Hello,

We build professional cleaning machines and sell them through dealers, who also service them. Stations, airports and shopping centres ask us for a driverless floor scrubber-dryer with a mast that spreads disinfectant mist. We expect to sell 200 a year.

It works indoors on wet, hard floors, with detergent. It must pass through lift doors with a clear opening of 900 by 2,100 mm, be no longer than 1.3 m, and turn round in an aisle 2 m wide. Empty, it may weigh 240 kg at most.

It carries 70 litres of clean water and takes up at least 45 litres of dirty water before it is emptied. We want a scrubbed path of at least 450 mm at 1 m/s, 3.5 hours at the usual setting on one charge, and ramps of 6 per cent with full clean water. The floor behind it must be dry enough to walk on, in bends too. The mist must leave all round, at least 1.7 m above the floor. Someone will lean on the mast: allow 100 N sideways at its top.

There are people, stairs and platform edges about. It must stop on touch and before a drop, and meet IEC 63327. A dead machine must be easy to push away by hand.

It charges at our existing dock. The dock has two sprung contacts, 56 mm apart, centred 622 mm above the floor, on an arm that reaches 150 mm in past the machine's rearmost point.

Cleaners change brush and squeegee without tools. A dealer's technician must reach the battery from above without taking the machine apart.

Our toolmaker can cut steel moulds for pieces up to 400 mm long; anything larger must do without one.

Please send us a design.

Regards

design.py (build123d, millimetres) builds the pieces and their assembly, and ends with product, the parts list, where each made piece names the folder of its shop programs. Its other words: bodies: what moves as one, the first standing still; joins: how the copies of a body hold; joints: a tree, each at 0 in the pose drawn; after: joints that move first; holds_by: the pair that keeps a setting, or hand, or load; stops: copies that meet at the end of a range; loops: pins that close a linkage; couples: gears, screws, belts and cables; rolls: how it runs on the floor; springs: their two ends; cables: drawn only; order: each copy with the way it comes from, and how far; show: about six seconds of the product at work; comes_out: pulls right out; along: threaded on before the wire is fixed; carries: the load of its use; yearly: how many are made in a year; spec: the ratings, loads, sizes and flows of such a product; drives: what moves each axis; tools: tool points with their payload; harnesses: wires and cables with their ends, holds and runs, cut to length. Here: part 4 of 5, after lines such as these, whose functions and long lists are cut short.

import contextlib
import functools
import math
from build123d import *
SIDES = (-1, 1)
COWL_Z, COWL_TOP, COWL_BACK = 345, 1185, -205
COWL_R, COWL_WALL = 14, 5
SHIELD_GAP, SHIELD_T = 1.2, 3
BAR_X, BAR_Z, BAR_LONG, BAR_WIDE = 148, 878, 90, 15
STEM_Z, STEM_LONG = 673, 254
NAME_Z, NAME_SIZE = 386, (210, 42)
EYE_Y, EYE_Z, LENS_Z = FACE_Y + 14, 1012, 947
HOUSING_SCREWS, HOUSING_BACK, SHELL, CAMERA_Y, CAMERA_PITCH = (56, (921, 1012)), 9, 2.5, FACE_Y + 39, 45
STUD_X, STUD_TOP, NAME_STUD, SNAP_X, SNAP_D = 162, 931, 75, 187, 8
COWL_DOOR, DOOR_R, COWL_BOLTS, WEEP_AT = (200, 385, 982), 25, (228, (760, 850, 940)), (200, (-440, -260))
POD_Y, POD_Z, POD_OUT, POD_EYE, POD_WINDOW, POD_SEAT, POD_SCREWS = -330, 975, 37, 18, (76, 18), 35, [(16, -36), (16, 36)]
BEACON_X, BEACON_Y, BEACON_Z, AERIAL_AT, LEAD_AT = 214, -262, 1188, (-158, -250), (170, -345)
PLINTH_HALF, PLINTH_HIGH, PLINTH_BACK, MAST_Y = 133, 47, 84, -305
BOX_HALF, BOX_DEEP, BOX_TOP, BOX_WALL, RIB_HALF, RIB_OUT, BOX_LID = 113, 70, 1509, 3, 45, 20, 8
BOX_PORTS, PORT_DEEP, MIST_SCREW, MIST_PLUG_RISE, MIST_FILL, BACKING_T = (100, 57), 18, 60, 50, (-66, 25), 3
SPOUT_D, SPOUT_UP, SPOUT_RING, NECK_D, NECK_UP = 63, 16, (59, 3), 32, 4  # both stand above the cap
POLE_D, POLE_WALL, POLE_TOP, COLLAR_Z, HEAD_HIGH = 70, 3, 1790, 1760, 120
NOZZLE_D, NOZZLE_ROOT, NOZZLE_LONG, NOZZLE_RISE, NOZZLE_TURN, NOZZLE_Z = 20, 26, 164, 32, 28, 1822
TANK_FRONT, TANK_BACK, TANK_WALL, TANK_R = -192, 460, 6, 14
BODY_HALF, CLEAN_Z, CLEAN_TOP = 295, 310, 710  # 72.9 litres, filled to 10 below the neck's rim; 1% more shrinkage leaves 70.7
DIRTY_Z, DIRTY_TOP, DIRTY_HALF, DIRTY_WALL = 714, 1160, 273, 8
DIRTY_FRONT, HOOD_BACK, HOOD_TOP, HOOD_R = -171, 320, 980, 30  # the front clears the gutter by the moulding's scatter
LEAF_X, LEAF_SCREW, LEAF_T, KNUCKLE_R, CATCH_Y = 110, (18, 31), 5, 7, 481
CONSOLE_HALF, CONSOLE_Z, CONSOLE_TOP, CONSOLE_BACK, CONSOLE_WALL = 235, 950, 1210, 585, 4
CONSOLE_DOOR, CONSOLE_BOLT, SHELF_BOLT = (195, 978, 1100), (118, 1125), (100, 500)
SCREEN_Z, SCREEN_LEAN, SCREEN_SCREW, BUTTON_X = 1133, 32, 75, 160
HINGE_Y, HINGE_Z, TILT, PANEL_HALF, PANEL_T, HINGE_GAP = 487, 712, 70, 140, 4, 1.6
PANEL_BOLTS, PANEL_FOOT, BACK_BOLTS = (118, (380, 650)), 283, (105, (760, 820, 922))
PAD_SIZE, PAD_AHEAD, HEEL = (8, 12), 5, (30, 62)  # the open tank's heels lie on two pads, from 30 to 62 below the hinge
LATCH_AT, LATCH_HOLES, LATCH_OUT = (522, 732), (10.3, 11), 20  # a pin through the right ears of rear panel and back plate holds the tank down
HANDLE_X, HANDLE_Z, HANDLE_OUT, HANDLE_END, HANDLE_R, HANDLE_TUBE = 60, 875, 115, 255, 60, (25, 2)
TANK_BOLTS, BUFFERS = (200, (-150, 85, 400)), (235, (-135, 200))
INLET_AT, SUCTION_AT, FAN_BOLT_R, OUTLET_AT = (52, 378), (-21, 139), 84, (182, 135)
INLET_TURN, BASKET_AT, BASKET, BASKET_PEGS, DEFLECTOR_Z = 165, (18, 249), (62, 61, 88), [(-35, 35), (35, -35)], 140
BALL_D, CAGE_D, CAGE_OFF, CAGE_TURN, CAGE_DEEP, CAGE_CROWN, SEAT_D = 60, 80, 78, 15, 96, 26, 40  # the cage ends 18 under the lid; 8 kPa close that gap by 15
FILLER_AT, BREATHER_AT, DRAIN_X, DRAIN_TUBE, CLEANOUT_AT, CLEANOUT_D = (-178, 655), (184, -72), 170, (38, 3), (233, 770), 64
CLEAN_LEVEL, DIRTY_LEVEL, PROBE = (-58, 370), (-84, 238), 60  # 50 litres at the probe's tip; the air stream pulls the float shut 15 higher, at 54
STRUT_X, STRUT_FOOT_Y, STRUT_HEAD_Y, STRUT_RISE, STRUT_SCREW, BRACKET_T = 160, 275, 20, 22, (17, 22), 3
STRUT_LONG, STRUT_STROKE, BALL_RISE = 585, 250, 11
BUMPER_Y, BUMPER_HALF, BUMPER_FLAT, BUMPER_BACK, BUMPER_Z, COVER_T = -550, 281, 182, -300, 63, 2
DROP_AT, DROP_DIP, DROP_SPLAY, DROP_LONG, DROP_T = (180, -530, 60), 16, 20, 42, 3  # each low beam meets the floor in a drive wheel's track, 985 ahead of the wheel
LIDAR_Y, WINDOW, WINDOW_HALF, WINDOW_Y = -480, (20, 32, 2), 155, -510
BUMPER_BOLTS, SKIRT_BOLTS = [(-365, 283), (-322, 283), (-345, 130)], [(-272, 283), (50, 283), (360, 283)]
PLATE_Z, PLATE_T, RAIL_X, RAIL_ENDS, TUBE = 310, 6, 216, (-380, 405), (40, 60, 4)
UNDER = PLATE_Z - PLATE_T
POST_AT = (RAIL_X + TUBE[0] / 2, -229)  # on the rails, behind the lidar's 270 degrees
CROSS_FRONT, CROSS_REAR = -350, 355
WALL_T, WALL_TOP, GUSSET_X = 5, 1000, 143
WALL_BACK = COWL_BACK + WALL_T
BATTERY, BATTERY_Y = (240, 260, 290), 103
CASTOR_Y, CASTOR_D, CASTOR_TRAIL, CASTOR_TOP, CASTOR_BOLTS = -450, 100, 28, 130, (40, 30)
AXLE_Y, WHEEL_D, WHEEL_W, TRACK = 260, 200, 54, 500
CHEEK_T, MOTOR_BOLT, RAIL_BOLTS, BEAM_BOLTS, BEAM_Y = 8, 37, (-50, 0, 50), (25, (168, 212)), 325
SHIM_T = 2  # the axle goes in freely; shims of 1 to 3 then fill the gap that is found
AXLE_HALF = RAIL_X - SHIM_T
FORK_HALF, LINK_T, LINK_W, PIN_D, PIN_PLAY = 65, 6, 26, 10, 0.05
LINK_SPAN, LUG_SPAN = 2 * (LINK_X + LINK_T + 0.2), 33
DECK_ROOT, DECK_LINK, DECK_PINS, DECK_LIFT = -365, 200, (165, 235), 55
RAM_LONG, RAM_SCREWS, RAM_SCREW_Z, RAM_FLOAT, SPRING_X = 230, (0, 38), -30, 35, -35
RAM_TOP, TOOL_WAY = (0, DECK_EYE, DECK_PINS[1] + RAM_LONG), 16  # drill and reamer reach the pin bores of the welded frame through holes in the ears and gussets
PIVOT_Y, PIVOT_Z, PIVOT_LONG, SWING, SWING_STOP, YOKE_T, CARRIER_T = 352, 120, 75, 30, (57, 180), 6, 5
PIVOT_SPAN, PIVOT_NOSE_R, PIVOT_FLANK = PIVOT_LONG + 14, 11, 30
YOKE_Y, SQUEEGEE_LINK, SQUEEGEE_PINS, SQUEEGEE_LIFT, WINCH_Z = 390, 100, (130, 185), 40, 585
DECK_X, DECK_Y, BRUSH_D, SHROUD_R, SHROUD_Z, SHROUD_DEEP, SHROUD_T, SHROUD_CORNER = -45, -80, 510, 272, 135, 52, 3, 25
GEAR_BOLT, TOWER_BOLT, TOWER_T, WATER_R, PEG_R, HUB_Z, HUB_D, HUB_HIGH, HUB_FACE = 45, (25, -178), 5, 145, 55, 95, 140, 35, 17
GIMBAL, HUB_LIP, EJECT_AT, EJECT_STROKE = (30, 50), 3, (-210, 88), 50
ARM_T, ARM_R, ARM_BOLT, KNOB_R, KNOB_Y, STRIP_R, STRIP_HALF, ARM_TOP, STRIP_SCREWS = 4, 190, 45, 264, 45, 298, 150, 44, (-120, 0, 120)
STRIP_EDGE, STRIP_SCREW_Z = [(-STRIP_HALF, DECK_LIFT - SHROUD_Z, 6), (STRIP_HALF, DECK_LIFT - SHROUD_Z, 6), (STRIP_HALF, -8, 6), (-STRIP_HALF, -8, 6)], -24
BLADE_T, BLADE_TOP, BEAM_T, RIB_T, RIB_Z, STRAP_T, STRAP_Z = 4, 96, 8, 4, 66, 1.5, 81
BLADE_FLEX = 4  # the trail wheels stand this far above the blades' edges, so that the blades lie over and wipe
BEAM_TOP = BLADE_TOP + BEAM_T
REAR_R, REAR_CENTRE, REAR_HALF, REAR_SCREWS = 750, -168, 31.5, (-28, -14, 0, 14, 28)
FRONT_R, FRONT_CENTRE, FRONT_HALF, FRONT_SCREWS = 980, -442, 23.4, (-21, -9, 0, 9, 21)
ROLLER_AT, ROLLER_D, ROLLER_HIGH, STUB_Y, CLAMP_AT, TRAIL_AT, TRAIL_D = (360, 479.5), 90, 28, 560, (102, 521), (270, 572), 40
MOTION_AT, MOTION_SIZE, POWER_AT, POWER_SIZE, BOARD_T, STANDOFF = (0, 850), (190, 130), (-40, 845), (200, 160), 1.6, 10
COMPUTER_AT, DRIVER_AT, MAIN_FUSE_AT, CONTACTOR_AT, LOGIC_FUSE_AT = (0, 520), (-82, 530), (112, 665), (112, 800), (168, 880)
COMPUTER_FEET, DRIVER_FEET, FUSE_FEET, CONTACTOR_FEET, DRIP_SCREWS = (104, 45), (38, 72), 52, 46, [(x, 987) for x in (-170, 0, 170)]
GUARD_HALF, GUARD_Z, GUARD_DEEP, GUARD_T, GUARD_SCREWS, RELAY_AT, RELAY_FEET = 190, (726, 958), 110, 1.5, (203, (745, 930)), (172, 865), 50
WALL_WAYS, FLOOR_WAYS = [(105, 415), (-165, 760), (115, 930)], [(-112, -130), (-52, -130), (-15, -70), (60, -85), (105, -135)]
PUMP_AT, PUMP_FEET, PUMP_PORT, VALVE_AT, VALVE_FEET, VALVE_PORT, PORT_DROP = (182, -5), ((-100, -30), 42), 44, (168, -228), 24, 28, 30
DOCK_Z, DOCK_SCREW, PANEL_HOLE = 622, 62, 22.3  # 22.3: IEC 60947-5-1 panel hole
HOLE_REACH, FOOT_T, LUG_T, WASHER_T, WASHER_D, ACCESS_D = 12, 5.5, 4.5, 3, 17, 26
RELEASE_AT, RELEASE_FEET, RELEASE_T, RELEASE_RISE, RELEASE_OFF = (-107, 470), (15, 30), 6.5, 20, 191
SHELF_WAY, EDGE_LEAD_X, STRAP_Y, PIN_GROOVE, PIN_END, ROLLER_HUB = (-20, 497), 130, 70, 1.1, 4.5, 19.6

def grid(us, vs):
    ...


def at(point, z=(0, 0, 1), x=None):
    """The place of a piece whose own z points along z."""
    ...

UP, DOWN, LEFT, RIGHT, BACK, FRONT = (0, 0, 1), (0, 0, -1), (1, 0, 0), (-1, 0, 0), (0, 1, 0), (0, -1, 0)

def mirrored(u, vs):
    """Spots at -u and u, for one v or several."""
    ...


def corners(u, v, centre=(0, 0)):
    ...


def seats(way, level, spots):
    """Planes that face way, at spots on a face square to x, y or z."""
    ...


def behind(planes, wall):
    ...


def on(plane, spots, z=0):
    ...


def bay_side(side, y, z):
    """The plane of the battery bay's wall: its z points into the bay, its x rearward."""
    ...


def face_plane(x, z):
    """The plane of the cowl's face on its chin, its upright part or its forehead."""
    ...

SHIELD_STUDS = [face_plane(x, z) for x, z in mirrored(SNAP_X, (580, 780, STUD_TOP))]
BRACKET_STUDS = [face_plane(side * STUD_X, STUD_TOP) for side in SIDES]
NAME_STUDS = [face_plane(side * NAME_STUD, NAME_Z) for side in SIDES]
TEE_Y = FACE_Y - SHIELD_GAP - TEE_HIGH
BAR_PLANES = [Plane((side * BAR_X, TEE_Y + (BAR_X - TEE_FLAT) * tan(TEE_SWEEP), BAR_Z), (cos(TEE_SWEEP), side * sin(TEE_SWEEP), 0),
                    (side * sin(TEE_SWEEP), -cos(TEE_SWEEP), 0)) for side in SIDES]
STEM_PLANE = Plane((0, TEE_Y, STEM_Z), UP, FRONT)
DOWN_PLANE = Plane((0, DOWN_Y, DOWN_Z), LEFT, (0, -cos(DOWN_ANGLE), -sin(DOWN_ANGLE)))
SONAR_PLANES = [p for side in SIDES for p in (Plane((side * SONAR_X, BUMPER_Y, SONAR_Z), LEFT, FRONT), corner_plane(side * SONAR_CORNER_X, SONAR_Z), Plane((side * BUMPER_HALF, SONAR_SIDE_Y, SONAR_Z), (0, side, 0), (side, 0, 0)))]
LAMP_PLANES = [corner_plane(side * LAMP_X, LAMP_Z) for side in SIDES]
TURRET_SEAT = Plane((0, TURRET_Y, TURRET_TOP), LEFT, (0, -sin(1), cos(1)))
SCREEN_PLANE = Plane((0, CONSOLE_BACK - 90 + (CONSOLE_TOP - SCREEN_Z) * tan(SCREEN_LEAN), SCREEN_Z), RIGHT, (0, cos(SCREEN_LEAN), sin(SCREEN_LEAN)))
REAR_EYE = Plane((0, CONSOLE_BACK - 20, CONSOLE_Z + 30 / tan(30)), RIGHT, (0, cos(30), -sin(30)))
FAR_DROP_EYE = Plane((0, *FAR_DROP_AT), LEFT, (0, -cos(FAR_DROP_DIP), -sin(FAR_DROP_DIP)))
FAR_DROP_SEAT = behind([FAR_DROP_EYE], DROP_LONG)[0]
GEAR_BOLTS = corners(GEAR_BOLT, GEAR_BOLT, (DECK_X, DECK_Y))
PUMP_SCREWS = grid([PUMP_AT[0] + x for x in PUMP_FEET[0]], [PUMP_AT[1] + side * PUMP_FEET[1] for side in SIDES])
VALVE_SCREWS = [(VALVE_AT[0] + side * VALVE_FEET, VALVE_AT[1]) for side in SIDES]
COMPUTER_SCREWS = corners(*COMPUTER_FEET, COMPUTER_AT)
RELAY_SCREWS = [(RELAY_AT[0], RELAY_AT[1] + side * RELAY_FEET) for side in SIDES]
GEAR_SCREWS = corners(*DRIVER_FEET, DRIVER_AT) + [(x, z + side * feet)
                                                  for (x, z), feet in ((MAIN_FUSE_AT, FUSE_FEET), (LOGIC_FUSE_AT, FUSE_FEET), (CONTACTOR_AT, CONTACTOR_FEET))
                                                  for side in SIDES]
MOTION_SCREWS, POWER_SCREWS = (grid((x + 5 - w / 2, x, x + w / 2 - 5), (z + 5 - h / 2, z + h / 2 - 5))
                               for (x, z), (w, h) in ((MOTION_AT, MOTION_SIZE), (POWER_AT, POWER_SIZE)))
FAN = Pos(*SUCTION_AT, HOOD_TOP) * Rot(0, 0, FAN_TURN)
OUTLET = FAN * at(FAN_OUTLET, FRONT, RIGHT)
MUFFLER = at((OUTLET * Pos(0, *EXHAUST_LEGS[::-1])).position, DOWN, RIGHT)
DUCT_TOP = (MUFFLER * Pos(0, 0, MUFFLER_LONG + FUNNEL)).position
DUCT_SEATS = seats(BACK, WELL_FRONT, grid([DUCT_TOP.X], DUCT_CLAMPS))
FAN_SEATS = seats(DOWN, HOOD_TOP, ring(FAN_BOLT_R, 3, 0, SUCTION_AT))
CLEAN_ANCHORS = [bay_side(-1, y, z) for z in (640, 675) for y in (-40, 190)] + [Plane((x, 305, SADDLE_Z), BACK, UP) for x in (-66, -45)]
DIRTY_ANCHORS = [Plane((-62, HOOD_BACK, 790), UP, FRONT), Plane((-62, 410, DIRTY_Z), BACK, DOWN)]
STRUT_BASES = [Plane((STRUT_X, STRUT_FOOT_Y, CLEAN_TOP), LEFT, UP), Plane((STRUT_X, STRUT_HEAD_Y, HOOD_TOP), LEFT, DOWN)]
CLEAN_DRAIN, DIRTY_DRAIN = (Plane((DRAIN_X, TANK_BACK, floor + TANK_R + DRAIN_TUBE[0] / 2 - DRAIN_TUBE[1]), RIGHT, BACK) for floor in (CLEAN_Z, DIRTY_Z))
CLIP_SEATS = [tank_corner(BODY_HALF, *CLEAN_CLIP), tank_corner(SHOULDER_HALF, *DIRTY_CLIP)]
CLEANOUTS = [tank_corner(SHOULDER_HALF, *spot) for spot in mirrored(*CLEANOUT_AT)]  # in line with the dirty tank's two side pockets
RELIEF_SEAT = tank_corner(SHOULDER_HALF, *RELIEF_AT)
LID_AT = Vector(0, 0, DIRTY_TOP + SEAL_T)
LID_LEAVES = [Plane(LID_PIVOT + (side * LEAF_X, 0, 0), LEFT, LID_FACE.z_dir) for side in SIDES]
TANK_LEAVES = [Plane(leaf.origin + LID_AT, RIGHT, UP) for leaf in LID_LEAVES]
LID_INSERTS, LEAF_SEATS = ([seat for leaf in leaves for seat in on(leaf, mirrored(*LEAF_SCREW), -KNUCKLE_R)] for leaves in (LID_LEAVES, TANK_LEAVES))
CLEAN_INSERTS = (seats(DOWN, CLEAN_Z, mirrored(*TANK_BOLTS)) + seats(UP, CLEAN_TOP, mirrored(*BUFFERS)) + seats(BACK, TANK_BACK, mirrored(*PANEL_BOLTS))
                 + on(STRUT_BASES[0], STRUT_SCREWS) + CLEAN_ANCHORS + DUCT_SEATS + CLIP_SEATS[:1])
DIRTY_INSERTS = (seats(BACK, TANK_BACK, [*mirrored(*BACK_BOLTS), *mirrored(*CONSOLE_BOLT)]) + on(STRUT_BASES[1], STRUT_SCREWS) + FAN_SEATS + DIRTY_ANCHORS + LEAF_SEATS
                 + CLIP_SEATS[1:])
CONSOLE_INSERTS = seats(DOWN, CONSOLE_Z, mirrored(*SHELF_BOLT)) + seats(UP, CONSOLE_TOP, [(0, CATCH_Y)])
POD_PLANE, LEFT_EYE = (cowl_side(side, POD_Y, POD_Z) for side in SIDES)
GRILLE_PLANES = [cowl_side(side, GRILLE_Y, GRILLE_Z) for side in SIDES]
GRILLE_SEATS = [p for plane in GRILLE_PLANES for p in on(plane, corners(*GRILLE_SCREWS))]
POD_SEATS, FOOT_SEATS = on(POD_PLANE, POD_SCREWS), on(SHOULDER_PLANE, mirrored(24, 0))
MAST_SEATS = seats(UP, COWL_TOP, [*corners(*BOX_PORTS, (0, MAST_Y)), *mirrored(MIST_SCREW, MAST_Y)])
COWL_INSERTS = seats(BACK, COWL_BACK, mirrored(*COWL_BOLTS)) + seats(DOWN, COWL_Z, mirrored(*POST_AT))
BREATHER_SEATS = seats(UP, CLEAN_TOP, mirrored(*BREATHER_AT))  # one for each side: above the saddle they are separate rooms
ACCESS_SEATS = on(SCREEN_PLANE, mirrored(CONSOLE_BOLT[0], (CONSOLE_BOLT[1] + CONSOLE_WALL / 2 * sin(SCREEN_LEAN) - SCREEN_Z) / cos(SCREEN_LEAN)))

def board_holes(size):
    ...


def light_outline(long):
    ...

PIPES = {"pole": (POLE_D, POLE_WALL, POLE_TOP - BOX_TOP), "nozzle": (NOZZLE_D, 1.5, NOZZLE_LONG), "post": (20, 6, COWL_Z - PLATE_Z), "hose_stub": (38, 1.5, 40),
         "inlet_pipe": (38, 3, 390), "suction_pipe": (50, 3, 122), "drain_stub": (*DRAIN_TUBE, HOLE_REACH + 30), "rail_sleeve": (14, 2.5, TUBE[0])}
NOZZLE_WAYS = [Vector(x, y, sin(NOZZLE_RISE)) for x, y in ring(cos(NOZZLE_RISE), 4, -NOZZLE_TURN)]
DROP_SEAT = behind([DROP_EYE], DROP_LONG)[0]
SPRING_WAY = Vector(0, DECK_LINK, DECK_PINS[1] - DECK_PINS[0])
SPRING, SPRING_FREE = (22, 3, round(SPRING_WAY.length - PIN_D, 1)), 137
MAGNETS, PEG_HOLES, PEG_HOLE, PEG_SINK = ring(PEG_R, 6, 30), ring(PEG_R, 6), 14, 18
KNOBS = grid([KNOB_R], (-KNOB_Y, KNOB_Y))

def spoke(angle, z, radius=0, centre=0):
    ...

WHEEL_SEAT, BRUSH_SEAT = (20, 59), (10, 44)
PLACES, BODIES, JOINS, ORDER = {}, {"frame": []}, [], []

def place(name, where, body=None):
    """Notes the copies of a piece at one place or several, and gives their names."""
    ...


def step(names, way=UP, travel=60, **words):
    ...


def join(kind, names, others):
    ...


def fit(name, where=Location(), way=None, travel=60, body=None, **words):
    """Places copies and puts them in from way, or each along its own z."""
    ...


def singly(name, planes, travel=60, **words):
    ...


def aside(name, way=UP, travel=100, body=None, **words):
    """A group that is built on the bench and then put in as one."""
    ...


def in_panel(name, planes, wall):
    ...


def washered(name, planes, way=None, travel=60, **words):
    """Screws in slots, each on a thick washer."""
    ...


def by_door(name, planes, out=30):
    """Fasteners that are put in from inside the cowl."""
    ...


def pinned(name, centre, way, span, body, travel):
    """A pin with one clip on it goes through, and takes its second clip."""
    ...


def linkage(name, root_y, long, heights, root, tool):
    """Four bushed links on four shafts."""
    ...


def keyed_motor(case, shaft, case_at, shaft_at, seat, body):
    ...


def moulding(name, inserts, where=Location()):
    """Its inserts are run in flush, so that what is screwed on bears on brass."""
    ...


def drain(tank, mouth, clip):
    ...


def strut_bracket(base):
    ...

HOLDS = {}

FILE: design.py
def tie_mounts(carrier, mounts, name="Tie mount"):
    """Mounts by name: (point on the carrier, way out of it, way of the cable)."""
    for (key, (point, out, along)), copy in zip(mounts.items(), fit(name, [at(*mount) for mount in mounts.values()], travel=15)):
        HOLDS[key] = (copy, Vector(point) + Vector(out) * 6, Vector(out), along)
        if carrier:
            join("glue", [copy], carrier)


def anchors(keys, planes):
    tie_mounts(None, {key: (tuple(p.origin), tuple(p.z_dir), tuple(p.x_dir)) for key, p in zip(keys.split(), planes)}, "Tie anchor")


HANDS = ("right", "left")

# ---- The frame is MIG-welded in a jig, then coated
chassis = fit("Chassis plate")
cheeks = join("weld", fit("Castor cheek", [Pos(side * (FORK_HALF - 2.5), 0) for side in SIDES], DOWN), chassis)
join("weld", cheeks, fit("Castor seat", Pos(0, CASTOR_Y, CASTOR_TOP), DOWN))
join("weld", fit("Cross member", [at((-RAIL_X, CROSS_FRONT, UNDER - TUBE[0] / 2), LEFT, DOWN), at((-RAIL_X, CROSS_REAR, UNDER - TUBE[1] / 2), LEFT, FRONT)],
                 path=[[0, 60, 0], [0, 0, -220]]), chassis)
join("weld", cheeks, ["Cross member-1"])
rails = join("weld", fit("Rail", [at((side * (RAIL_X + TUBE[0] / 2), RAIL_ENDS[0], UNDER - TUBE[1] / 2), BACK) for side in SIDES], DOWN, 220), chassis)
RAIL_SPOTS = [(AXLE_Y + y, UNDER - TUBE[1] / 2) for y in RAIL_BOLTS]
join("weld", fit("Rail sleeve", [seat for side in SIDES for seat in seats((side, 0, 0), side * RAIL_X, RAIL_SPOTS)]), rails)
bulkhead = join("weld", fit("Bulkhead"), chassis)
join("weld", join("weld", fit("Gusset", [Pos(side * GUSSET_X, WALL_BACK, PLATE_Z) for side in SIDES], BACK), chassis), bulkhead)
join("weld", fit("Lug", [Pos(RAM_TOP) * Pos(side * (LUG_SPAN / 2 - 3.2), 0) for side in SIDES], BACK), bulkhead)
tray = join("weld", fit("Battery tray", Pos(0, BATTERY_Y, PLATE_Z)), chassis)
join("snap", fit("Wall grommet", seats(BACK, WALL_BACK, WALL_WAYS), travel=20), bulkhead)
join("snap", fit("Floor grommet", seats(UP, PLATE_Z, FLOOR_WAYS), travel=20), chassis)
tie_mounts(bulkhead, {key: ((x, WALL_BACK, z), BACK, UP)
                      for key, (x, z) in dict(minus=(45, 700), water1=(15, 620), water2=(70, 510), brush1=(-15, 660), brush2=(-17, 560), drive=(-70, 690), control=(125, 880)).items()})
tie_mounts(bulkhead, {key: ((x, COWL_BACK, z), FRONT, UP) for key, (x, z) in dict(left=(40, 700), right=(-25, 700), rear=(-165, 670), lights=(-125, 800), mast=(70, 960),
                                                                                    aerial=(-185, 930), drop=(8, 745), nose1=(150, 700), nose2=(150, 520)).items()})
tie_mounts(chassis, {key: ((x, y, UNDER), DOWN, BACK)
                     for key, (x, y) in dict(right1=(-110, -20), right2=(-90, 160), left1=(-56, -10), left2=(80, 165), deck1=(-5, 10), deck2=(20, 90), nose3=(92, -250)).items()})
tie_mounts(["Cross member-1"], {"nose4": ((125, CROSS_FRONT, UNDER - TUBE[0]), DOWN, BACK)})

# ---- Pump, valve and lidar hang under the chassis plate
with aside("pump", DOWN, 60):
    fit("Pump", Pos(*PUMP_AT, UNDER))
    fit("Water elbow", at((PUMP_AT[0], PUMP_AT[1] + PUMP_PORT, UNDER - PORT_DROP), BACK, UP))
fit("Valve", Pos(*VALVE_AT, UNDER), DOWN)
fit("Cap screw M5x10", seats(DOWN, UNDER - LUG_T, PUMP_SCREWS + VALVE_SCREWS), travel=220)
fit("Lidar", Pos(0, LIDAR_Y, UNDER), path=[[0, 0, -40], [0, -100, 0]])
fit("Lidar window", Pos(0, WINDOW_Y, PLATE_Z) * Rot(0, 0, 180))
fit("Button screw M4x12", seats(UP, PLATE_Z, corners(26, 26, (0, LIDAR_Y))[1::2]))
fit("Button screw M4x6", seats(UP, PLATE_Z + 2, mirrored(WINDOW_HALF - 25, WINDOW_Y - 12)))

# ---- Castor and axle
CASTOR_AXLES = [(side * 14.6, CASTOR_Y + CASTOR_TRAIL, CASTOR_D / 2) for side in SIDES]
step(place("Castor plate", Pos(0, CASTOR_Y, CASTOR_TOP)) + place("Castor fork", Pos(0, CASTOR_Y, CASTOR_TOP), "castor")
     + [place("Castor wheel", at(axle, LEFT), f"{hand} castor wheel")[0] for axle, hand in zip(CASTOR_AXLES, HANDS)], DOWN)
fit("Bolt M8x20", seats(UP, CASTOR_TOP + 5, corners(*CASTOR_BOLTS, (0, CASTOR_Y))), travel=25)
singly("Lock nut", seats(DOWN, CASTOR_TOP - 4, corners(*CASTOR_BOLTS, (0, CASTOR_Y))), 15)
with aside("axle", DOWN, 200):
    with aside("beam"):
        beam = fit("Axle beam")
        join("weld", fit("Pivot bracket", way=BACK), beam)
    fit("Swing buffer", seats(BACK, BEAM_Y, mirrored(*SWING_STOP)))
    fit("Small lock nut", seats(FRONT, BEAM_Y - 5, mirrored(*SWING_STOP)))
    for side, hand in zip(SIDES, HANDS):
        out, wheel = (side, 0, 0), f"{hand} wheel"
        flange = at((side * (AXLE_HALF - CHEEK_T), AXLE_Y, WHEEL_D / 2), out, UP)
        middle = at((side * TRACK / 2, AXLE_Y, WHEEL_D / 2), out, UP)
        with aside(f"{hand} drive", out):
            fit("Axle cheek", at((side * (AXLE_HALF - CHEEK_T / 2) - CHEEK_T / 2, AXLE_Y, WHEEL_D / 2), LEFT))
            keyed_motor("Wheel motor", "Wheel shaft", flange, flange, WHEEL_SEAT, wheel)
            fit("Cap screw M8x20", on(Plane(flange), corners(MOTOR_BOLT, MOTOR_BOLT), CHEEK_T))
            step(place("Wheel centre", middle, wheel) + place("Tyre", middle, wheel), out)
            fit("End washer", middle * Pos(0, 0, 16), body=wheel)
            join("glue", fit("Bolt M8x20", middle * Pos(0, 0, 19), body=wheel), [f"Wheel shaft-{len(PLACES['Wheel shaft'])}"])  # thread-locker
        fit("Bolt M8x16", seats((-side, 0, 0), side * (AXLE_HALF - CHEEK_T - 5), grid([AXLE_Y + BEAM_BOLTS[0]], BEAM_BOLTS[1])))
for side in SIDES:
    fit("Bolt M8x65", seats((side, 0, 0), side * (RAIL_X + TUBE[0]), RAIL_SPOTS), travel=70)
    fit("Axle shim", Pos(side * (RAIL_X - SHIM_T / 2), *RAIL_SPOTS[1]), path=[[0, 0, -30], [0, -135, 0], [0, 0, -230]])
    singly("Lock nut", seats((-side, 0, 0), side * (AXLE_HALF - CHEEK_T), RAIL_SPOTS), path=[[-side * 30, 0, 0], [0, 0, -30], [0, -130, 0], [0, 0, -250]])

# ---- Deck actuator
step(place("Actuator case", Pos(RAM_TOP), "deck actuator") + place("Actuator rod", Pos(RAM_TOP), "deck rod"), path=[[0, 36, 0], [0, 0, 260]])
pinned("Actuator pin", RAM_TOP, RIGHT, LUG_SPAN, "frame", 45)

# ---- Squeegee linkage
with aside("yoke", BACK, 60, "yoke"):
    yoke = fit("Yoke")
    boss = join("weld", fit("Pivot boss", Pos(0, PIVOT_Y, PIVOT_Z), FRONT), yoke)
    join("press", fit("Bush", [at((0, PIVOT_Y, PIVOT_Z), DOWN), Pos(0, PIVOT_Y, PIVOT_Z + PIVOT_LONG)]), boss)
pinned("Pivot pin", (0, PIVOT_Y, PIVOT_Z + PIVOT_LONG / 2), DOWN, PIVOT_SPAN, "frame", 100)
fit("Carrier", way=BACK, body="squeegee")
linkage("Squeegee link", YOKE_Y, SQUEEGEE_LINK, SQUEEGEE_PINS, "yoke", "squeegee")

# ---- Electrics on the bulkhead: signals in front, inside the head; power behind, under the dirty tank
MOTION_PLANE = Plane((MOTION_AT[0], COWL_BACK - STANDOFF, MOTION_AT[1]), LEFT, FRONT)
POWER_PLANE = Plane((POWER_AT[0], WALL_BACK + STANDOFF, POWER_AT[1]), RIGHT, BACK)
fit("Standoff", seats(FRONT, COWL_BACK, MOTION_SCREWS) + seats(BACK, WALL_BACK, POWER_SCREWS))
fit("Motion board", MOTION_PLANE)
fit("Power board", POWER_PLANE)
fit("Cap screw M3x8", on(MOTION_PLANE, board_holes(MOTION_SIZE), BOARD_T) + on(POWER_PLANE, board_holes(POWER_SIZE), BOARD_T))
fit("Computer", seats(FRONT, COWL_BACK, [COMPUTER_AT]))
fit("Safety relay", seats(FRONT, COWL_BACK, [RELAY_AT]))
for unit, spot in (("Wheel driver", DRIVER_AT), ("Main fuse", MAIN_FUSE_AT), ("Logic fuse", LOGIC_FUSE_AT), ("Contactor", CONTACTOR_AT)):
    fit(unit, seats(BACK, WALL_BACK, [spot]))
fit("Drip hood", way=BACK)
fit("Cap screw M4x10", seats(FRONT, COWL_BACK - FOOT_T, COMPUTER_SCREWS + RELAY_SCREWS) + seats(BACK, WALL_BACK + FOOT_T, GEAR_SCREWS))
fit("Button screw M4x6", seats(BACK, WALL_BACK + GUARD_T, DRIP_SCREWS))
STUD_NUTS = [PLACES[unit][0] * Pos(0, y, z) for unit, y, z in  # each on its cable lugs
             (("Main fuse", 30, 26.5), ("Main fuse", -30, 26.5), ("Logic fuse", 30, 25.5), ("Logic fuse", -30, 25), ("Contactor", 20, 50), ("Contactor", -20, 48.5))]
fit("Stud nut", STUD_NUTS[1:])

# ---- Head; its six rear screws are reached with the dirty tank tipped
with aside("head", FRONT, 350):
    cowl = moulding("Cowl", COWL_INSERTS)
    fit("Bonding stud", BRACKET_STUDS)
    with aside("nameplate", NAME_STUDS[0].z_dir):
        nameplate = fit("Nameplate", face_plane(0, NAME_Z).offset(SHIELD_GAP))
        join("glue", fit("Bonding stud", NAME_STUDS, -NAME_STUDS[0].z_dir), nameplate)
    with aside("cameras", path=[[0, 120, 0], [0, 0, -120], [0, 250, 0]]):
        tie_mounts(fit("Camera bracket"), {f"{hand} ear": ((side * 105, CAMERA_Y + 2, STUD_TOP), BACK, UP) for side, hand in zip(SIDES, HANDS)})
        eyes = [Plane(at((0, EYE_Y, EYE_Z), FRONT)), DOWN_PLANE]
        fit("Depth camera", eyes)
        fit("Colour camera", at((0, CAMERA_Y, LENS_Z), FRONT))
        fit("Cap screw M3x8", [p for eye in eyes for p in behind(on(eye, mirrored(CAMERA_PITCH / 2, 0)), 27)] + seats(BACK, CAMERA_Y + 2, mirrored(CAMERA_PITCH / 2, LENS_Z)), travel=12)
    with aside("far drop sensor", path=[[0, 60, 0], [0, 0, 120], [0, 300, 0]]):
        fit("Far drop bracket")
        fit("Drop sensor", FAR_DROP_SEAT, FAR_DROP_EYE.z_dir)
        fit("Cap screw M3x8", on(FAR_DROP_SEAT, mirrored(13, 0), DROP_T), travel=12)
    fit("Flange nut", behind(NAME_STUDS, COWL_WALL + DROP_T) + behind(BRACKET_STUDS, COWL_WALL + 2), travel=15)
    with aside("housing", FRONT):
        housing = fit("Sensor housing")
        join("glue", fit("Housing seal", in_place="wound"), housing)
        fit("Panoramic camera", TURRET_SEAT)
        fit("Panel nut", behind([TURRET_SEAT], SHELL), travel=25)
    by_door("Tapping screw 4.2x16", seats(BACK, CAMERA_Y + 2, mirrored(*HOUSING_SCREWS)))
    POD_CAMERA = Plane(POD_PLANE.from_local_coords((POD_SEAT + 25, 0, POD_EYE)), POD_PLANE.y_dir, POD_PLANE.x_dir)
    with aside("pod", POD_PLANE.z_dir):
        fit("Pod bracket", POD_PLANE)
        fit("Depth camera", POD_CAMERA)
        fit("Cap screw M3x8", behind(on(POD_CAMERA, mirrored(CAMERA_PITCH / 2, 0)), 27))
    fit("Side pod", POD_PLANE)
    fit("Button screw M5x16", [seat.offset(2 + SHELL) for seat in POD_SEATS])
    fit("Round camera", LEFT_EYE)
    by_door("Panel nut", behind([LEFT_EYE], COWL_WALL))
    fit("Grille", GRILLE_PLANES)
    fit("Button screw M5x16", [seat.offset(2) for seat in GRILLE_SEATS])
    by_door("Flange nut", behind(POD_SEATS, COWL_WALL))
    fit("Flange nut", behind(GRILLE_SEATS, COWL_WALL), travel=140)
    fit("Aerial", seats(UP, COWL_TOP, [AERIAL_AT]))
    by_door("Panel nut", seats(DOWN, COWL_TOP - COWL_WALL, [AERIAL_AT]))
    join("snap", fit("Lead grommet", Pos(*LEAD_AT, COWL_TOP)), cowl)
    fit("Beacon foot")
    by_door("Tapping screw 4.2x16", behind(FOOT_SEATS, COWL_WALL))
    fit("Beacon", Pos(BEACON_X, BEACON_Y, BEACON_Z))
    fit("Mast base", Pos(0, MAST_Y, COWL_TOP))
    generator = fit("Mist generator", Pos(0, MAST_Y, COWL_TOP + BOX_LID))
    join("snap", fit("Spout ring", Pos(0, MAST_Y, BOX_TOP + BOX_LID + SPOUT_UP - 5)), generator)
    box = fit("Mast box", Pos(0, MAST_Y, COWL_TOP + BOX_LID), travel=330)
    fit("Mast backing", Pos(0, MAST_Y, COWL_TOP - COWL_WALL - BACKING_T), path=[[0, 0, -240], [0, 300, 0]])
    by_door("Cap screw M6x25", behind(MAST_SEATS, COWL_WALL + BACKING_T))
    join("glue", fit("Plinth", Pos(0, MAST_Y, COWL_TOP), travel=340), box)
    MIST_SOCKET = Vector(108, MAST_Y, COWL_TOP + BOX_LID + MIST_PLUG_RISE)
    fit("Mist plug", at(MIST_SOCKET, LEFT))
    MIST_NECK = Pos(MIST_FILL[0], MAST_Y + MIST_FILL[1], BOX_TOP + BOX_LID)
    with aside("pole"):
        cap = fit("Mast cap", Pos(0, MAST_Y, BOX_TOP))
        pole = join("weld", fit("Pole", Pos(0, MAST_Y, BOX_TOP)), cap)  # TIG
        mist_head = join("glue", fit("Mist head", Pos(0, MAST_Y, COLLAR_Z)), pole)
        join("glue", fit("Nozzle", [Plane(Vector(0, MAST_Y, NOZZLE_Z) + way * NOZZLE_ROOT, z_dir=way) for way in NOZZLE_WAYS]), mist_head)
        join("press", join("snap", fit("Neck grommet", MIST_NECK), cap), generator)
    fit("Button screw M6x20", seats(UP, BOX_TOP + BOX_LID, corners(*BOX_PORTS, (0, MAST_Y))))
    join("press", fit("Fill plug", MIST_NECK * Pos(0, 0, NECK_UP)), generator)
washered("Button screw M6x20", seats(BACK, WALL_BACK, mirrored(*COWL_BOLTS)))
for side in SIDES:
    fit("Post", Pos(side * POST_AT[0], POST_AT[1], PLATE_Z), (side, 0, 0))
washered("Cap screw M6x60", seats(DOWN, UNDER - TUBE[2], mirrored(*POST_AT)), travel=220)
join("glue", fit("Drip strip", Pos(0, COWL_BACK, WALL_TOP), BACK), bulkhead)

# ---- Clean tank; its screws and hoses go in from below, before the deck hangs there
with aside("clean tank", path=[[0, 0, 90], [0, 700, 0]]):
    clean = moulding("Clean tank", CLEAN_INSERTS)
    join("weld", fit("Strainer", Pos(*OUTLET_AT, CLEAN_Z) * Rot(0, 0, -90), DOWN) + fit("Level sensor", [bay_side(1, *CLEAN_LEVEL)], travel=90), clean)  # spin-welded
    join("weld", fit("Breather", BREATHER_SEATS), clean)
    neck = join("weld", fit("Filler neck", at((FILLER_AT[0], TANK_BACK, FILLER_AT[1]), BACK, RIGHT)), clean)
    drain(clean, CLEAN_DRAIN, CLIP_SEATS[0])
    join("press", fit("Filler cap", Pos(FILLER_AT[0], TANK_BACK + 40, FILLER_AT[1] + 45)), neck)
    fit("Buffer", seats(UP, CLEAN_TOP, mirrored(*BUFFERS)))
    strut_bracket(STRUT_BASES[0])
    clamps = fit("Duct clamp", DUCT_SEATS)
    duct = fit("Exhaust duct", Pos(DUCT_TOP), travel=450)
    join("clamp", clamps, duct)
    join("press", fit("Exhaust funnel", Pos(DUCT_TOP)), duct)
    anchors("low1 low2 high1 high2 saddle1 saddle2", CLEAN_ANCHORS)
washered("Cap screw M6x20", seats(DOWN, UNDER, mirrored(*TANK_BOLTS)), travel=220)

# ---- Brush deck
DECK_TOP = Pos(DECK_X, DECK_Y, SHROUD_Z)
DECK_SIDES = [Plane(DECK_TOP * Rot(0, 0, turn)) for turn in (180, 0)]
with aside("deck", DOWN, 200, "deck"):
    fit("Shroud", DECK_TOP * Pos(0, 0, -SHROUD_T) * Rot(180, 0, 0))
    fit("Deck tower")
    fit("Bolt M8x20", seats(DOWN, SHROUD_Z - SHROUD_T, mirrored(*TOWER_BOLT)))
    fit("Lock nut", seats(UP, SHROUD_Z + TOWER_T, mirrored(*TOWER_BOLT)), travel=130)
    keyed_motor("Brush motor", "Brush shaft", DECK_TOP * Pos(0, 0, TOWER_T), at((DECK_X, DECK_Y, SHROUD_Z + TOWER_T), DOWN), BRUSH_SEAT, "brush")
    fit("Cap screw M8x20", seats(DOWN, SHROUD_Z - SHROUD_T, GEAR_BOLTS))
    with aside("hub", DOWN, 60, "brush"):
        hub = fit("Brush hub", Pos(DECK_X, DECK_Y, HUB_Z))
        join("press", fit("Gimbal bush", Pos(DECK_X, DECK_Y, HUB_Z)), hub)
    fit("Brush magnet", seats(DOWN, HUB_Z + HUB_FACE, [(DECK_X + x, DECK_Y + y) for x, y in MAGNETS]), body="brush")
    fit("End washer", at((DECK_X, DECK_Y, HUB_Z), DOWN), body="brush")
    join("glue", fit("Bolt M8x20", at((DECK_X, DECK_Y, HUB_Z - 3), DOWN), body="brush"), ["Brush shaft-1"])  # thread-locker
    fit("Water elbow", DECK_TOP * Pos(WATER_R, 0, TOWER_T))
    EJECTOR_SEAT = Plane(DECK_TOP * Pos(*EJECT_AT))
    step(place("Ejector guide", EJECTOR_SEAT) + place("Ejector rod", EJECTOR_SEAT, "ejector"))
    fit("Panel nut", behind([EJECTOR_SEAT], SHROUD_T))
    for plane, hand in zip(DECK_SIDES, HANDS):
        with aside(f"{hand} arm"):
            arm = fit("Strip arm", plane)
            join("weld", fit("Weld nut", behind(on(plane, KNOBS, ARM_TOP), ARM_T)), arm)  # projection-welded
    ARM_BOLTS = corners(ARM_R, ARM_BOLT, (DECK_X, DECK_Y))
    fit("Button screw M6x16", seats(DOWN, SHROUD_Z - SHROUD_T, ARM_BOLTS))
    fit("Small lock nut", seats(UP, SHROUD_Z + ARM_T, ARM_BOLTS))
linkage("Deck link", DECK_ROOT, DECK_LINK, DECK_PINS, "frame", "deck")
SPRING_ENDS = [Vector(SPRING_X, DECK_ROOT, DECK_PINS[0]) + SPRING_WAY / 2 + SPRING_WAY.normalized() * side * SPRING[2] / 2 for side in SIDES]
fit("Deck spring", at(SPRING_ENDS[0], SPRING_WAY), (0, -SPRING_WAY.normalized().Z, SPRING_WAY.normalized().Y), 30)

# ---- Bumper
with aside("bumper", FRONT, 260):
    bumper = fit("Bumper")
    brace = join("weld", fit("Bumper brace", way=UP, travel=240), bumper)  # stitch-welded
    DROP_PLACES = [Pos(side * DROP_AT[0], DROP_AT[1]) * Rot(0, 0, side * DROP_SPLAY) for side in SIDES]
    join("weld", fit("Drop bracket", DROP_PLACES, DOWN), brace)
    join("glue", fit("Contact strip", way=FRONT, travel=260), bumper)
    join("snap", fit("Sonar", SONAR_PLANES), bumper)
    in_panel("Lamp", LAMP_PLANES, COVER_T)
    fit("Drop sensor", [spot * DROP_SEAT.location for spot in DROP_PLACES], DOWN)
    fit("Cap screw M3x8", [spot * seat.location for spot in DROP_PLACES for seat in on(DROP_SEAT, mirrored(13, 0), DROP_T)], travel=12)
    tie_mounts(bumper, {key: ((x, BUMPER_Y + COVER_T, 205), BACK, LEFT) for key, x in dict(front1=140, front2=0, front3=-140).items()})
for side in SIDES:
    fit("Button screw M6x8", seats((side, 0, 0), side * BUMPER_HALF, BUMPER_BOLTS))

# ---- Rear panel and skirts
WINCH = (0, TANK_BACK - 19, WINCH_Z)
with aside("rear panel", BACK):
    panel = fit("Rear panel")
    join("weld", fit("Stop pad", [Pos(side * (PANEL_HALF - PANEL_T - PAD_SIZE[0] / 2), HINGE_Y - PAD_AHEAD, HINGE_Z) for side in SIDES], BACK), panel)
    join("press", fit("Bush", [at((side * (PANEL_HALF - PANEL_T), HINGE_Y, HINGE_Z), (-side, 0, 0)) for side in SIDES]), panel)
    step(place("Actuator case", Pos(WINCH) * Rot(0, 0, 180)) + place("Actuator rod", Pos(WINCH) * Rot(0, 0, 180), "squeegee rod"), FRONT)
    dock = Plane(at((0, TANK_BACK + PANEL_T, DOCK_Z), BACK))
    contacts = join("press", place("Dock contact", on(dock, mirrored(28, 0), 16)), ["Dock block-1"])  # they come moulded in
    step(place("Dock block", dock) + contacts, BACK)
    fit("Cap screw M4x10", on(dock, mirrored(DOCK_SCREW, 0), 5))
    RELEASE_SEAT = Plane((RELEASE_AT[0], TANK_BACK + PANEL_T, RELEASE_AT[1]), RIGHT, BACK)
    step(place("Release base", RELEASE_SEAT) + place("Release switch", RELEASE_SEAT) + place("Release lever", RELEASE_SEAT.offset(RELEASE_RISE), "brake release"), BACK)
    fit("Cap screw M5x10", on(RELEASE_SEAT, corners(*RELEASE_FEET), RELEASE_T))
    fit("Button screw M6x12", seats(BACK, TANK_BACK + PANEL_T, [(-x, WINCH_Z + RAM_SCREW_Z) for x in RAM_SCREWS]))
washered("Button screw M6x20", seats(BACK, TANK_BACK + PANEL_T, mirrored(PANEL_BOLTS[0], (PANEL_FOOT, *PANEL_BOLTS[1]))))
for side, hand in zip(SIDES, HANDS):
    fit(f"{hand.capitalize()} skirt", way=(side, 0, 0), travel=150)
    fit("Button screw M6x8", seats((side, 0, 0), side * BUMPER_HALF, SKIRT_BOLTS))

# ---- Battery
join("rests", fit("Battery", Pos(0, BATTERY_Y, PLATE_Z + COVER_T), travel=420), tray)
join("tie", fit("Battery strap", Pos(0, BATTERY_Y + STRAP_Y, PLATE_Z), in_place="threaded"), tray)
fit("Stud nut", STUD_NUTS[0], path=[[0, 40, 0], [0, 0, 70], [0, 120, 0], [0, 0, 600]])
# the cover comes off once more, with the tank tipped, for the leads of tank and console
fit("Power cover", path=[[0, 130, 0], [0, 0, 420]])
fit("Button screw M4x6", seats(BACK, WALL_BACK + GUARD_T, mirrored(*GUARD_SCREWS)))

# ---- Dirty tank with suction motor and console
with aside("dirty tank", UP, 300, "tank"):
    dirty = moulding("Dirty tank", DIRTY_INSERTS)
    INLET_Z = DIRTY_Z - 28
    inlet = join("weld", fit("Inlet pipe", Pos(*INLET_AT, INLET_Z), DOWN, 400), dirty)  # hot-gas welded
    riser = join("weld", fit("Suction pipe", Pos(*SUCTION_AT, HOOD_TOP), travel=200), dirty)
    join("weld", fit("Level sensor", seats(DOWN, HOOD_TOP, [DIRTY_LEVEL]), travel=90), dirty)
    drain(dirty, DIRTY_DRAIN, CLIP_SEATS[1])
    join("weld", fit("Cleanout neck", CLEANOUTS, travel=20) + fit("Relief valve", RELIEF_SEAT), dirty)  # spin-welded
    fit("Cleanout cap", CLEANOUTS, travel=20)
    SHELF = Plane(Pos(*BASKET_AT, HOOD_TOP + DIRTY_WALL))
    join("weld", fit("Basket peg", on(SHELF, BASKET_PEGS), travel=200), dirty)
    join("press", fit("Inlet elbow", Pos(*INLET_AT, INLET_Z + PIPES["inlet_pipe"][2]) * Rot(0, 0, INLET_TURN), travel=110), inlet)
    join("press", fit("Hose cuff", at((*INLET_AT, INLET_Z), DOWN)), inlet)
    crown = Pos(*SUCTION_AT, HOOD_TOP + PIPES["suction_pipe"][2]) * Rot(0, 0, CAGE_TURN)
    FLOAT = crown * Pos(0, -CAGE_OFF, 3 - CAGE_DEEP + BALL_D / 2)
    with aside("shut-off", UP, 150):
        cage = join("press", step(place("Float cage", crown) + place("Float ball", FLOAT, "float"))[:1], riser)  # its slit socket is drawn tight by the clamp
        join("clamp", fit("Cage clamp", crown * Pos(0, 0, -16), DOWN, 90), cage)
    join("snap", fit("Lid seal", Pos(0, 0, DIRTY_TOP)), dirty)
    with aside("basket", UP, 200):
        basket = join("rests", fit("Basket", SHELF), dirty)
        join("weld", fit("Deflector", SHELF), basket)  # spot-welded
    fit("Fan mount", FAN_SEATS)
    with aside("fan", DOWN, 270):
        fan = fit("Suction motor", FAN)
        join("glue", fit("Fan gasket", at((*SUCTION_AT, HOOD_TOP), DOWN), UP), fan)
    strut_bracket(STRUT_BASES[1])
    fit("Cap screw M6x12", [seat.offset(19) for seat in FAN_SEATS], travel=15)
    bend = join("press", fit("Exhaust elbow", OUTLET, path=[list(Plane(OUTLET).z_dir * 30), [0, 0, -270]]), fan)
    join("press", fit("Muffler", MUFFLER, travel=200), bend)
    anchors("hood sill", DIRTY_ANCHORS)
    with aside("back plate", BACK):
        back_plate = fit("Back plate")
        HANDLE_ROOTS = [at((side * HANDLE_X, TANK_BACK + PANEL_T, HANDLE_Z), BACK, (side, 0, 0)) for side in SIDES]
        flanges = join("weld", fit("Handle flange", HANDLE_ROOTS), back_plate)
        join("weld", fit("Handle", HANDLE_ROOTS), flanges)
        join("clamp", fit("Drive switch", at((-HANDLE_X - HANDLE_R - 1, TANK_BACK + PANEL_T + HANDLE_OUT, HANDLE_Z), RIGHT, FRONT), travel=150), ["Handle-1"])
        join("press", fit("Grip", [at((side * HANDLE_END, TANK_BACK + PANEL_T + HANDLE_OUT, HANDLE_Z), (side, 0, 0)) for side in SIDES], travel=125),
             ["Handle-1", "Handle-2"])
        tie_mounts(back_plate, {"back": ((SHELF_WAY[0], TANK_BACK + PANEL_T, 850), BACK, UP)})
    washered("Button screw M6x20", seats(BACK, TANK_BACK + PANEL_T, mirrored(*BACK_BOLTS)))
    with aside("console", BACK):
        console = moulding("Console", CONSOLE_INSERTS)
        in_panel("Round camera", [REAR_EYE], CONSOLE_WALL)
        in_panel("Stop button", on(SCREEN_PLANE, [(BUTTON_X, 0)]), CONSOLE_WALL)
        in_panel("Key switch", on(SCREEN_PLANE, [(-BUTTON_X, 0)]), CONSOLE_WALL)
        fit("Screen", SCREEN_PLANE)
        fit("Cap screw M4x10", behind(on(SCREEN_PLANE, mirrored(SCREEN_SCREW, 0)), CONSOLE_WALL), travel=15)
    washered("Button screw M6x20", seats(DOWN, CONSOLE_Z - PANEL_T, mirrored(*SHELF_BOLT)))
    washered("Button screw M6x20", seats(BACK, TANK_BACK + CONSOLE_WALL, mirrored(*CONSOLE_BOLT)), travel=130)
    join("snap", fit("Access plug", ACCESS_SEATS), console)
for side in SIDES:
    ear = Plane(at((side * (PANEL_HALF - PANEL_T - HINGE_GAP), HINGE_Y, HINGE_Z), (side, 0, 0)))
    fit("Hinge screw", ear, travel=25, body="tank")
    fit("Lock nut", behind([ear], PANEL_T), travel=15, body="tank")
STRUT_FOOT, STRUT_HEAD = (base.from_local_coords((-BALL_RISE, 0, STRUT_RISE)) for base in STRUT_BASES)
STRUT_WAY = (STRUT_HEAD - STRUT_FOOT).normalized()
# the gas spring is clipped on with the tank tipped, and is drawn shut
step(place("Gas spring rod", at(STRUT_FOOT, STRUT_WAY, LEFT), "strut rod") + place("Gas spring tube", at(STRUT_HEAD, -STRUT_WAY, LEFT), "strut tube"), RIGHT, 15)
fit("Tank pin", at((-PANEL_HALF, *LATCH_AT), RIGHT), travel=40, body="tank pin")
with aside("lid", UP, 60, "lid"):
    moulding("Lid", LID_INSERTS, Pos(LID_AT))
    for moving, fixed in zip(LID_LEAVES, TANK_LEAVES):
        step(place("Lid leaf", Pos(LID_AT) * moving.location) + place("Tank leaf", fixed, "tank"), moving.z_dir)
    fit("Button screw M6x16", [Pos(LID_AT) * seat.offset(LEAF_T).location for seat in LID_INSERTS], travel=18)
fit("Button screw M6x16", [seat.offset(LEAF_T) for seat in LEAF_SEATS], body="tank")
step(place("Catch pin", CONSOLE_INSERTS[-1], "tank") + place("Lid catch", CONSOLE_INSERTS[-1], "lid catch"))

# ---- The shield snaps over the hatch through which the computer and the motion board are wired and serviced
with aside("shield", FRONT, 130):
    shield = fit("Shield")
    join("snap", join("glue", fit("Snap stud", SHIELD_STUDS, BACK), shield), cowl)
    join("glue", fit("Shield gasket", way=BACK), shield)
    tie_mounts(shield, {"shield": ((-30, TEE_Y, 770), BACK, UP)})
    for size, long, planes in (("Short", BAR_LONG, BAR_PLANES), ("Long", STEM_LONG, [STEM_PLANE])):
        for plane in planes:
            join("glue", fit(f"{size} diffuser", plane, BACK), shield)
            fit(f"{size} light board", plane.offset(-11 - BOARD_T), -plane.z_dir)
            fit("Tapping screw 2.9x9.5", behind(on(plane, light_outline(long)[1]), 11 + BOARD_T))

# ---- The tools go on last, by hand
with aside("squeegee", BACK, 60, "squeegee"):
    beam = fit("Squeegee plate")
    join("weld", fit("Front rib", Pos(0, FRONT_CENTRE), DOWN) + fit("Rear rib", Pos(0, REAR_CENTRE), DOWN), beam)  # TIG
    stub = join("weld", fit("Hose stub", Pos(0, STUB_Y, BEAM_TOP)), beam)
    for name, centre, way in (("Front", FRONT_CENTRE, FRONT), ("Rear", REAR_CENTRE, BACK)):
        fit(f"{name} blade", Pos(0, centre), way)
        fit(f"{name} strap", Pos(0, centre), way)
    fit("Thumb screw", [spoke(angle, STRAP_Z, REAR_R + BLADE_T + STRAP_T, REAR_CENTRE) for angle in REAR_SCREWS]
        + behind([spoke(angle, STRAP_Z, FRONT_R, FRONT_CENTRE) for angle in FRONT_SCREWS], BLADE_T + STRAP_T))
    join("press", fit("Hose cuff", Pos(0, STUB_Y, BEAM_TOP + PIPES["hose_stub"][2])), stub)
    TRAIL_AXLES = [(x, y, SQUEEGEE_LIFT + BLADE_FLEX + TRAIL_D / 2) for x, y in mirrored(*TRAIL_AT)]
    for spot, axle, hand in zip(mirrored(*ROLLER_AT), TRAIL_AXLES, HANDS):
        fit("End roller", Pos(*spot, BEAM_TOP + 0.2), body=f"{hand} roller")
        fit("Roller screw", Pos(*spot, BEAM_TOP))
        with aside(f"{hand} trail wheel", DOWN):
            step(place("Trail fork", Pos(axle)) + place("Trail wheel", at(axle, LEFT), f"{hand} trail wheel"))
            fit("Thin nut", Pos(*axle[:2], BLADE_TOP - 4))
        fit("Lock nut", Pos(*axle[:2], BEAM_TOP))
fit("Star knob", seats(UP, BEAM_TOP + CARRIER_T, mirrored(*CLAMP_AT)), travel=20, body="squeegee")
with aside("brush", DOWN, 40, "disc"):
    step([place(name, Pos(DECK_X, DECK_Y, HUB_Z))[0] for name in ("Brush back", "Bristles", "Brush ring")])
for plane, hand in zip(DECK_SIDES, HANDS):
    with aside(f"{hand} strip", plane.x_dir, 100, "deck"):
        for name in ("Strip holder", "Side strip", "Strip strap"):
            fit(name, plane, plane.x_dir)
        fit("Thumb screw", [plane.location * at((STRIP_R + BLADE_T + STRAP_T, y, STRIP_SCREW_Z), LEFT) for y in STRIP_SCREWS])
    fit("Star knob", on(plane, KNOBS, ARM_TOP + ARM_T), body="deck", path=[[0, 0, 18], [0, -130, 0], [0, 0, -16], list(plane.x_dir * 150)])


# Sockets of the two boards: kind, and nets from pin 1 on
POWER_SOCKETS = {"J3": ("XT60", "BRUSH_N BRUSH_P"), "J5": ("Mega-Fit", "FAN_N FAN_P"), "J6": ("Micro-Fit", "GND CANH CANL STO FORWARD PRECHARGE"),
                 "J7": ("Micro-Fit", "AUX PUMP AUX VALVE DECK_A DECK_B +12V CLEAN GND -"), "J8": ("XH", "CANH CANL"), "J9": ("XH", "CANH CANL STO GND FORWARD"),
                 "J10": ("Micro-Fit", "LIFT_A LIFT_B"), "J11": ("XH", "+12V DIRTY GND")}
MOTION_SOCKETS = {"J1": ("Micro-Fit", "BAT GND CANH CANL STO FORWARD PRECHARGE COIL_P COIL_N -"),
                  "J2": ("Micro-Fit", "BAT ON STOP BUTTON1 STOP BUTTON2 STOP AHEAD ASTERN BUTTON1 LOOP1 BUTTON2 LOOP2 -"), "J3": ("Micro-Fit", "PC GND CANH CANL"),
                  "J4": ("XH", "+12V LIGHT " * 3), "J5": ("XH", "MIST_P MIST_N +12V BEACON"),
                  "J6": ("Micro-Fit", "BUMPER SONAR1 GND BUMPER SONAR2 GND BUMPER SONAR3 GND BUMPER LAMP BUMPER DROP1 GND EDGE_A EDGE_B"),
                  "J7": ("Micro-Fit", "BUMPER SONAR4 GND BUMPER SONAR5 GND BUMPER SONAR6 GND BUMPER LAMP BUMPER DROP2 GND"),
                  "J8": ("XH", "STOP GND EDGE_A EDGE_B LOOP1 COIL_P LOOP2 STO"), "J9": ("XH", "BUMPER DROP3 GND")}
SOCKETS, HARNESSES = {"Power board-1": POWER_SOCKETS, "Motion board-1": MOTION_SOCKETS}, []


def listed(vector):
    return [round(v, 3) + 0.0 for v in Vector(vector)]


def power(ref, **words):
    return {"board": "Power board-1", "ref": ref, **words}


def motion(ref, **words):
    return {"board": "Motion board-1", "ref": ref, **words}


def port(copy, by, point, out, row=None, **words):
    """A socket, stud or lead of a bought unit, given in the unit's own coordinates."""
    name, number = copy.rsplit("-", 1)
    plane = Plane(PLACES[name][int(number) - 1])
    ways = {key: listed(plane.from_local_coords(way) - plane.origin) for key, way in (("out", out), ("row", row)) if way}
    return {"on": copy, "by": by, "at": listed(plane.from_local_coords(point)), **ways, **words}


def harness(name, ends, runs, leads=(), wires=(), cables=(), d=6, cover=None, forks=(), sleeved=(), early=(), **words):
    """leads: (socket, its first pin, unit, size, colours, amps), wired pin for pin. d and cover: of the first run, the trunk.
    early: ties that are closed before the battery hides them."""
    holds = {key: {"at": list(point), "along": list(along)} for key, (point, along) in dict(forks).items()}
    for key in (stop for run in runs for stop in run if stop in HOLDS):
        copy, bridge, out, along = HOLDS[key]
        holds[key] = {"tie": copy, "at": listed(bridge + out * (d / 2 + 0.3)), "along": listed(along), **({"after": TANK_DONE} if key in early else {})}
    wires = [list(wire) for wire in wires]
    for socket, first, unit, size, colours, amps in leads:
        nets = SOCKETS[ends[socket]["board"]][ends[socket]["ref"]][1].split()
        wires += [[nets[first - 1 + k], f"{socket}.{first + k}", f"{unit}.{k + 1}", f"{size} {colour}", amps] for k, colour in enumerate(colours.split())]
    runs = [{"via": [list(stop) if isinstance(stop, tuple) else stop for stop in run], **({"cover": "sleeve"} if run[-1] in sleeved else {})} for run in runs]
    if cover:
        runs[0]["cover"] = cover
    HARNESSES.append({"name": name, "ends": ends, "holds": holds, "runs": runs, "wires": wires, "cables": list(cables), **words})


def ready(kind, d, start, end, amps=0):
    return {"kind": kind, "d": d, "from": start, "to": end, **({"amps": amps} if amps else {})}


def computer(by, x, z):
    return port("Computer-1", by, (x, 65, z), BACK, UP, keyed="any like port serves")


# ---- Battery, main fuse, contactor; the board studs take tube lugs 25-5
BULKHEAD_DONE, TANK_DONE, DECK_DONE = "Drip hood-1", "Cap screw M6x20-1", "Deck spring-1"
harness("Battery lead", {"battery": port("Battery-1", "SB175", (72, -BATTERY[1] / 2 - 12, 242), FRONT, LEFT),
                         "fuse": port("Main fuse-1", "ring M8", (0, 30, 24), BACK, UP), "board": power("J2", by="ring M5", mm2=25, out=list(DOWN))},
        [["battery", 130, "fuse"], ["battery", 205, "minus", 82,
                                    "board"]], wires=[("PACK", "battery.2", "fuse.1", "25 mm2 flex red", 60),
                                                      ("GND", "battery.1", "board.1", "25 mm2 flex black", 60)], d=8.7, after="Battery strap-1")
harness("Fuse link", {"fuse": port("Main fuse-1", "ring M8", (0, -30, 24), FRONT, UP), "contactor": port("Contactor-1", "ring M8", (0, 20, 46), BACK, UP)},
        [["fuse", 70, "contactor"]], wires=[("FUSED", "fuse.1", "contactor.1", "25 mm2 flex red", 60)], after=BULKHEAD_DONE)
harness("Switched feed", {"contactor": port("Contactor-1", "ring M8", (0, -20, 46), FRONT, UP), "board": power("J1", by="ring M5", mm2=25, out=list(LEFT))},
        [["contactor", 120, "board"]], wires=[("SWITCHED", "contactor.1", "board.1", "25 mm2 flex red", 56)], after=BULKHEAD_DONE)
harness("Logic feed", {"contactor": port("Contactor-1", "ring M8", (0, 20, 48.5), LEFT, UP), "fuse": port("Logic fuse-1", "ring M8", (0, 30, 24), BACK, UP)},
        [["contactor", 100, "fuse"]], wires=[("FUSED", "contactor.1", "fuse.1", "6 mm2 flex red", 5)], after=BULKHEAD_DONE)
harness("Charge lead", {"dock": port("Dock block-1", "lead", (0, 0, 0), DOWN, LEFT), "battery": port("Battery-1", "SB50", (0, 109, BATTERY[2] + 14), UP, LEFT)},
        [["dock", 335, (-28, 422, 632), (-31, 330, 675), (-24, 250, 705),
          "battery"]], wires=[("CHARGE", "dock.1", "battery.1", "10 mm2 flex red", 30), ("GND", "dock.2", "battery.2", "10 mm2 flex black", 30)], after="Battery strap-1")

# ---- Between the boards, the computer and the wheel driver
harness("Control", {"motion": motion("J1"), "power": power("J6"), "fuse": port("Logic fuse-1", "ring M8", (0, -30, 24), FRONT, UP),
                    "coil": port("Contactor-1", "lead", (26, 0, 14), LEFT, BACK)},
        [["motion", 160, (120, -250, 945), "fork", 205, (80, -140, 925), "power"], ["fork", 65, "fuse"], ["fork", 75, "control", 95, "coil"]],
        [("motion", 1, "fuse", "AWG18", "red", 4.7), ("motion", 2, "power", "AWG18", "black", 4.7), ("motion", 8, "coil", "AWG22", "red brown", 0.3)],
        [(net, f"motion.{k + 1}", f"power.{k}", f"AWG22 {colour}", 0.2)
         for k, (net, colour) in enumerate((("CANH", "yellow"), ("CANL", "green"), ("STO", "orange"), ("FORWARD", "white"), ("PRECHARGE", "violet")), 2)],
        forks={"fork": ((WALL_WAYS[2][0], -185, WALL_WAYS[2][1]), BACK)}, d=3, cover="tape", after=BULKHEAD_DONE)
harness("Computer supply", {"motion": motion("J3"), "computer": computer("Micro-Fit 2x2", -58, 30)}, [["motion", 235, "computer"]],
        [("motion", 1, "computer", "AWG20", "red black yellow green", 2)], cover="twisted", after=BULKHEAD_DONE)
harness("Stop circuit", {"motion": motion("J8"), "relay": port("Safety relay-1", "pluggable 5.08 8", (0, 0, 75), UP, BACK)}, [["motion", 165, (110, -300, 880), "relay"]],
        [("motion", 1, "relay", "AWG22", "red black grey white yellow brown violet orange", 0.3)], cover="tape", after=BULKHEAD_DONE)
harness("Drive supply", {"feed": power("J4", by="ring M5", mm2=10, out=list(DOWN)), "return": power("J12", by="ring M4", mm2=10, out=list(DOWN)), "bus": power("J9"),
                         "inlet": port("Wheel driver-1", "XT90", (25, -62, 26), FRONT, LEFT), "orders": port("Wheel driver-1", "JST XH 5", (-15, -62, 26), FRONT, LEFT)},
        [["feed", 195, (-38, -150, 790), "drive", 85, "inlet"], ["return", 195, (-50, -148, 790), "drive"], ["bus", 105, "drive"], ["drive", 105, "orders"]],
        [("bus", 1, "orders", "AWG24", "yellow green orange black white", 0.1)],
        [("DRIVE", "feed.1", "inlet.2", "AWG8 silicone red", 22), ("GND", "return.1", "inlet.1", "AWG8 silicone black", 22)], d=11.2, after=BULKHEAD_DONE)
harness("Battery bus", {"board": power("J8"), "battery": port("Battery-1", "M8 4", (-30, -BATTERY[1] / 2, 255), FRONT)}, [["board", 280, "battery"]],
        [("board", 1, "battery", "AWG24", "yellow green", 0.1)], cover="twisted", after="Battery strap-1")

# ---- Motors
for k, (hand, (x, y), down, along) in enumerate(zip(HANDS, FLOOR_WAYS, (210, 220), (190, 240)), 1):
    harness(f"{hand.capitalize()} wheel", {"phases": port("Wheel driver-1", "MR60", (x - DRIVER_AT[0], 62, 17), BACK, LEFT, keyed="by length"),
                                           "feedback": port("Wheel driver-1", "Micro-Fit 2x3", (x - DRIVER_AT[0], 62, 38), BACK, LEFT, keyed="by length"),
                                           "motor": port(f"Wheel motor-{k}", "lead", (50, 0, -108), LEFT,
                                                         BACK), "encoder": port(f"Wheel motor-{k}", "lead", (46, 0, -170), LEFT, BACK)},
            [["phases", 75, "fork", down, (x, y, UNDER), f"{hand}1", along, f"{hand}2", 205, "motor"], ["feedback", 78, "fork"], [f"{hand}2", 215, "encoder"]],
            wires=[(net, f"phases.{pin}", f"motor.{pin}", f"AWG14 silicone {colour}", 11)
                   for pin, (net, colour) in enumerate(zip("UVW", ("yellow", "green", "blue")), 1)],
            cables=[{**ready("6x0.25 screened cable", 5.6, "feedback", "encoder"), "cores": [[net, str(pin), str(pin), colour, 0.4] for pin, (net, colour) in
                                                                                           enumerate(zip(("+5V", "GND", "DATA_P", "DATA_N", "BRAKE_P", "BRAKE_N"), ("red", "black", "white", "green", "brown", "blue")), 1)]}],
            forks={"fork": ((x, -165, 385), (0, 0.3, -1))}, d=10.8, cover="braid", after=BULKHEAD_DONE)
harness("Brush", {"board": power("J3"), "motor": port("Brush motor-1", "lead", (54, 215, 58), BACK, UP)},
        [["board", 260, (0, -130, 800), "brush1", 105, "brush2", 385, (-30, -130, 475), (*FLOOR_WAYS[2], UNDER), "deck1", 90, "deck2", 240, (15, 205, 240),
          "motor"]], [("board", 1, "motor", "AWG12 silicone", "black red", 19.5)], d=9, cover="braid", after=DECK_DONE)
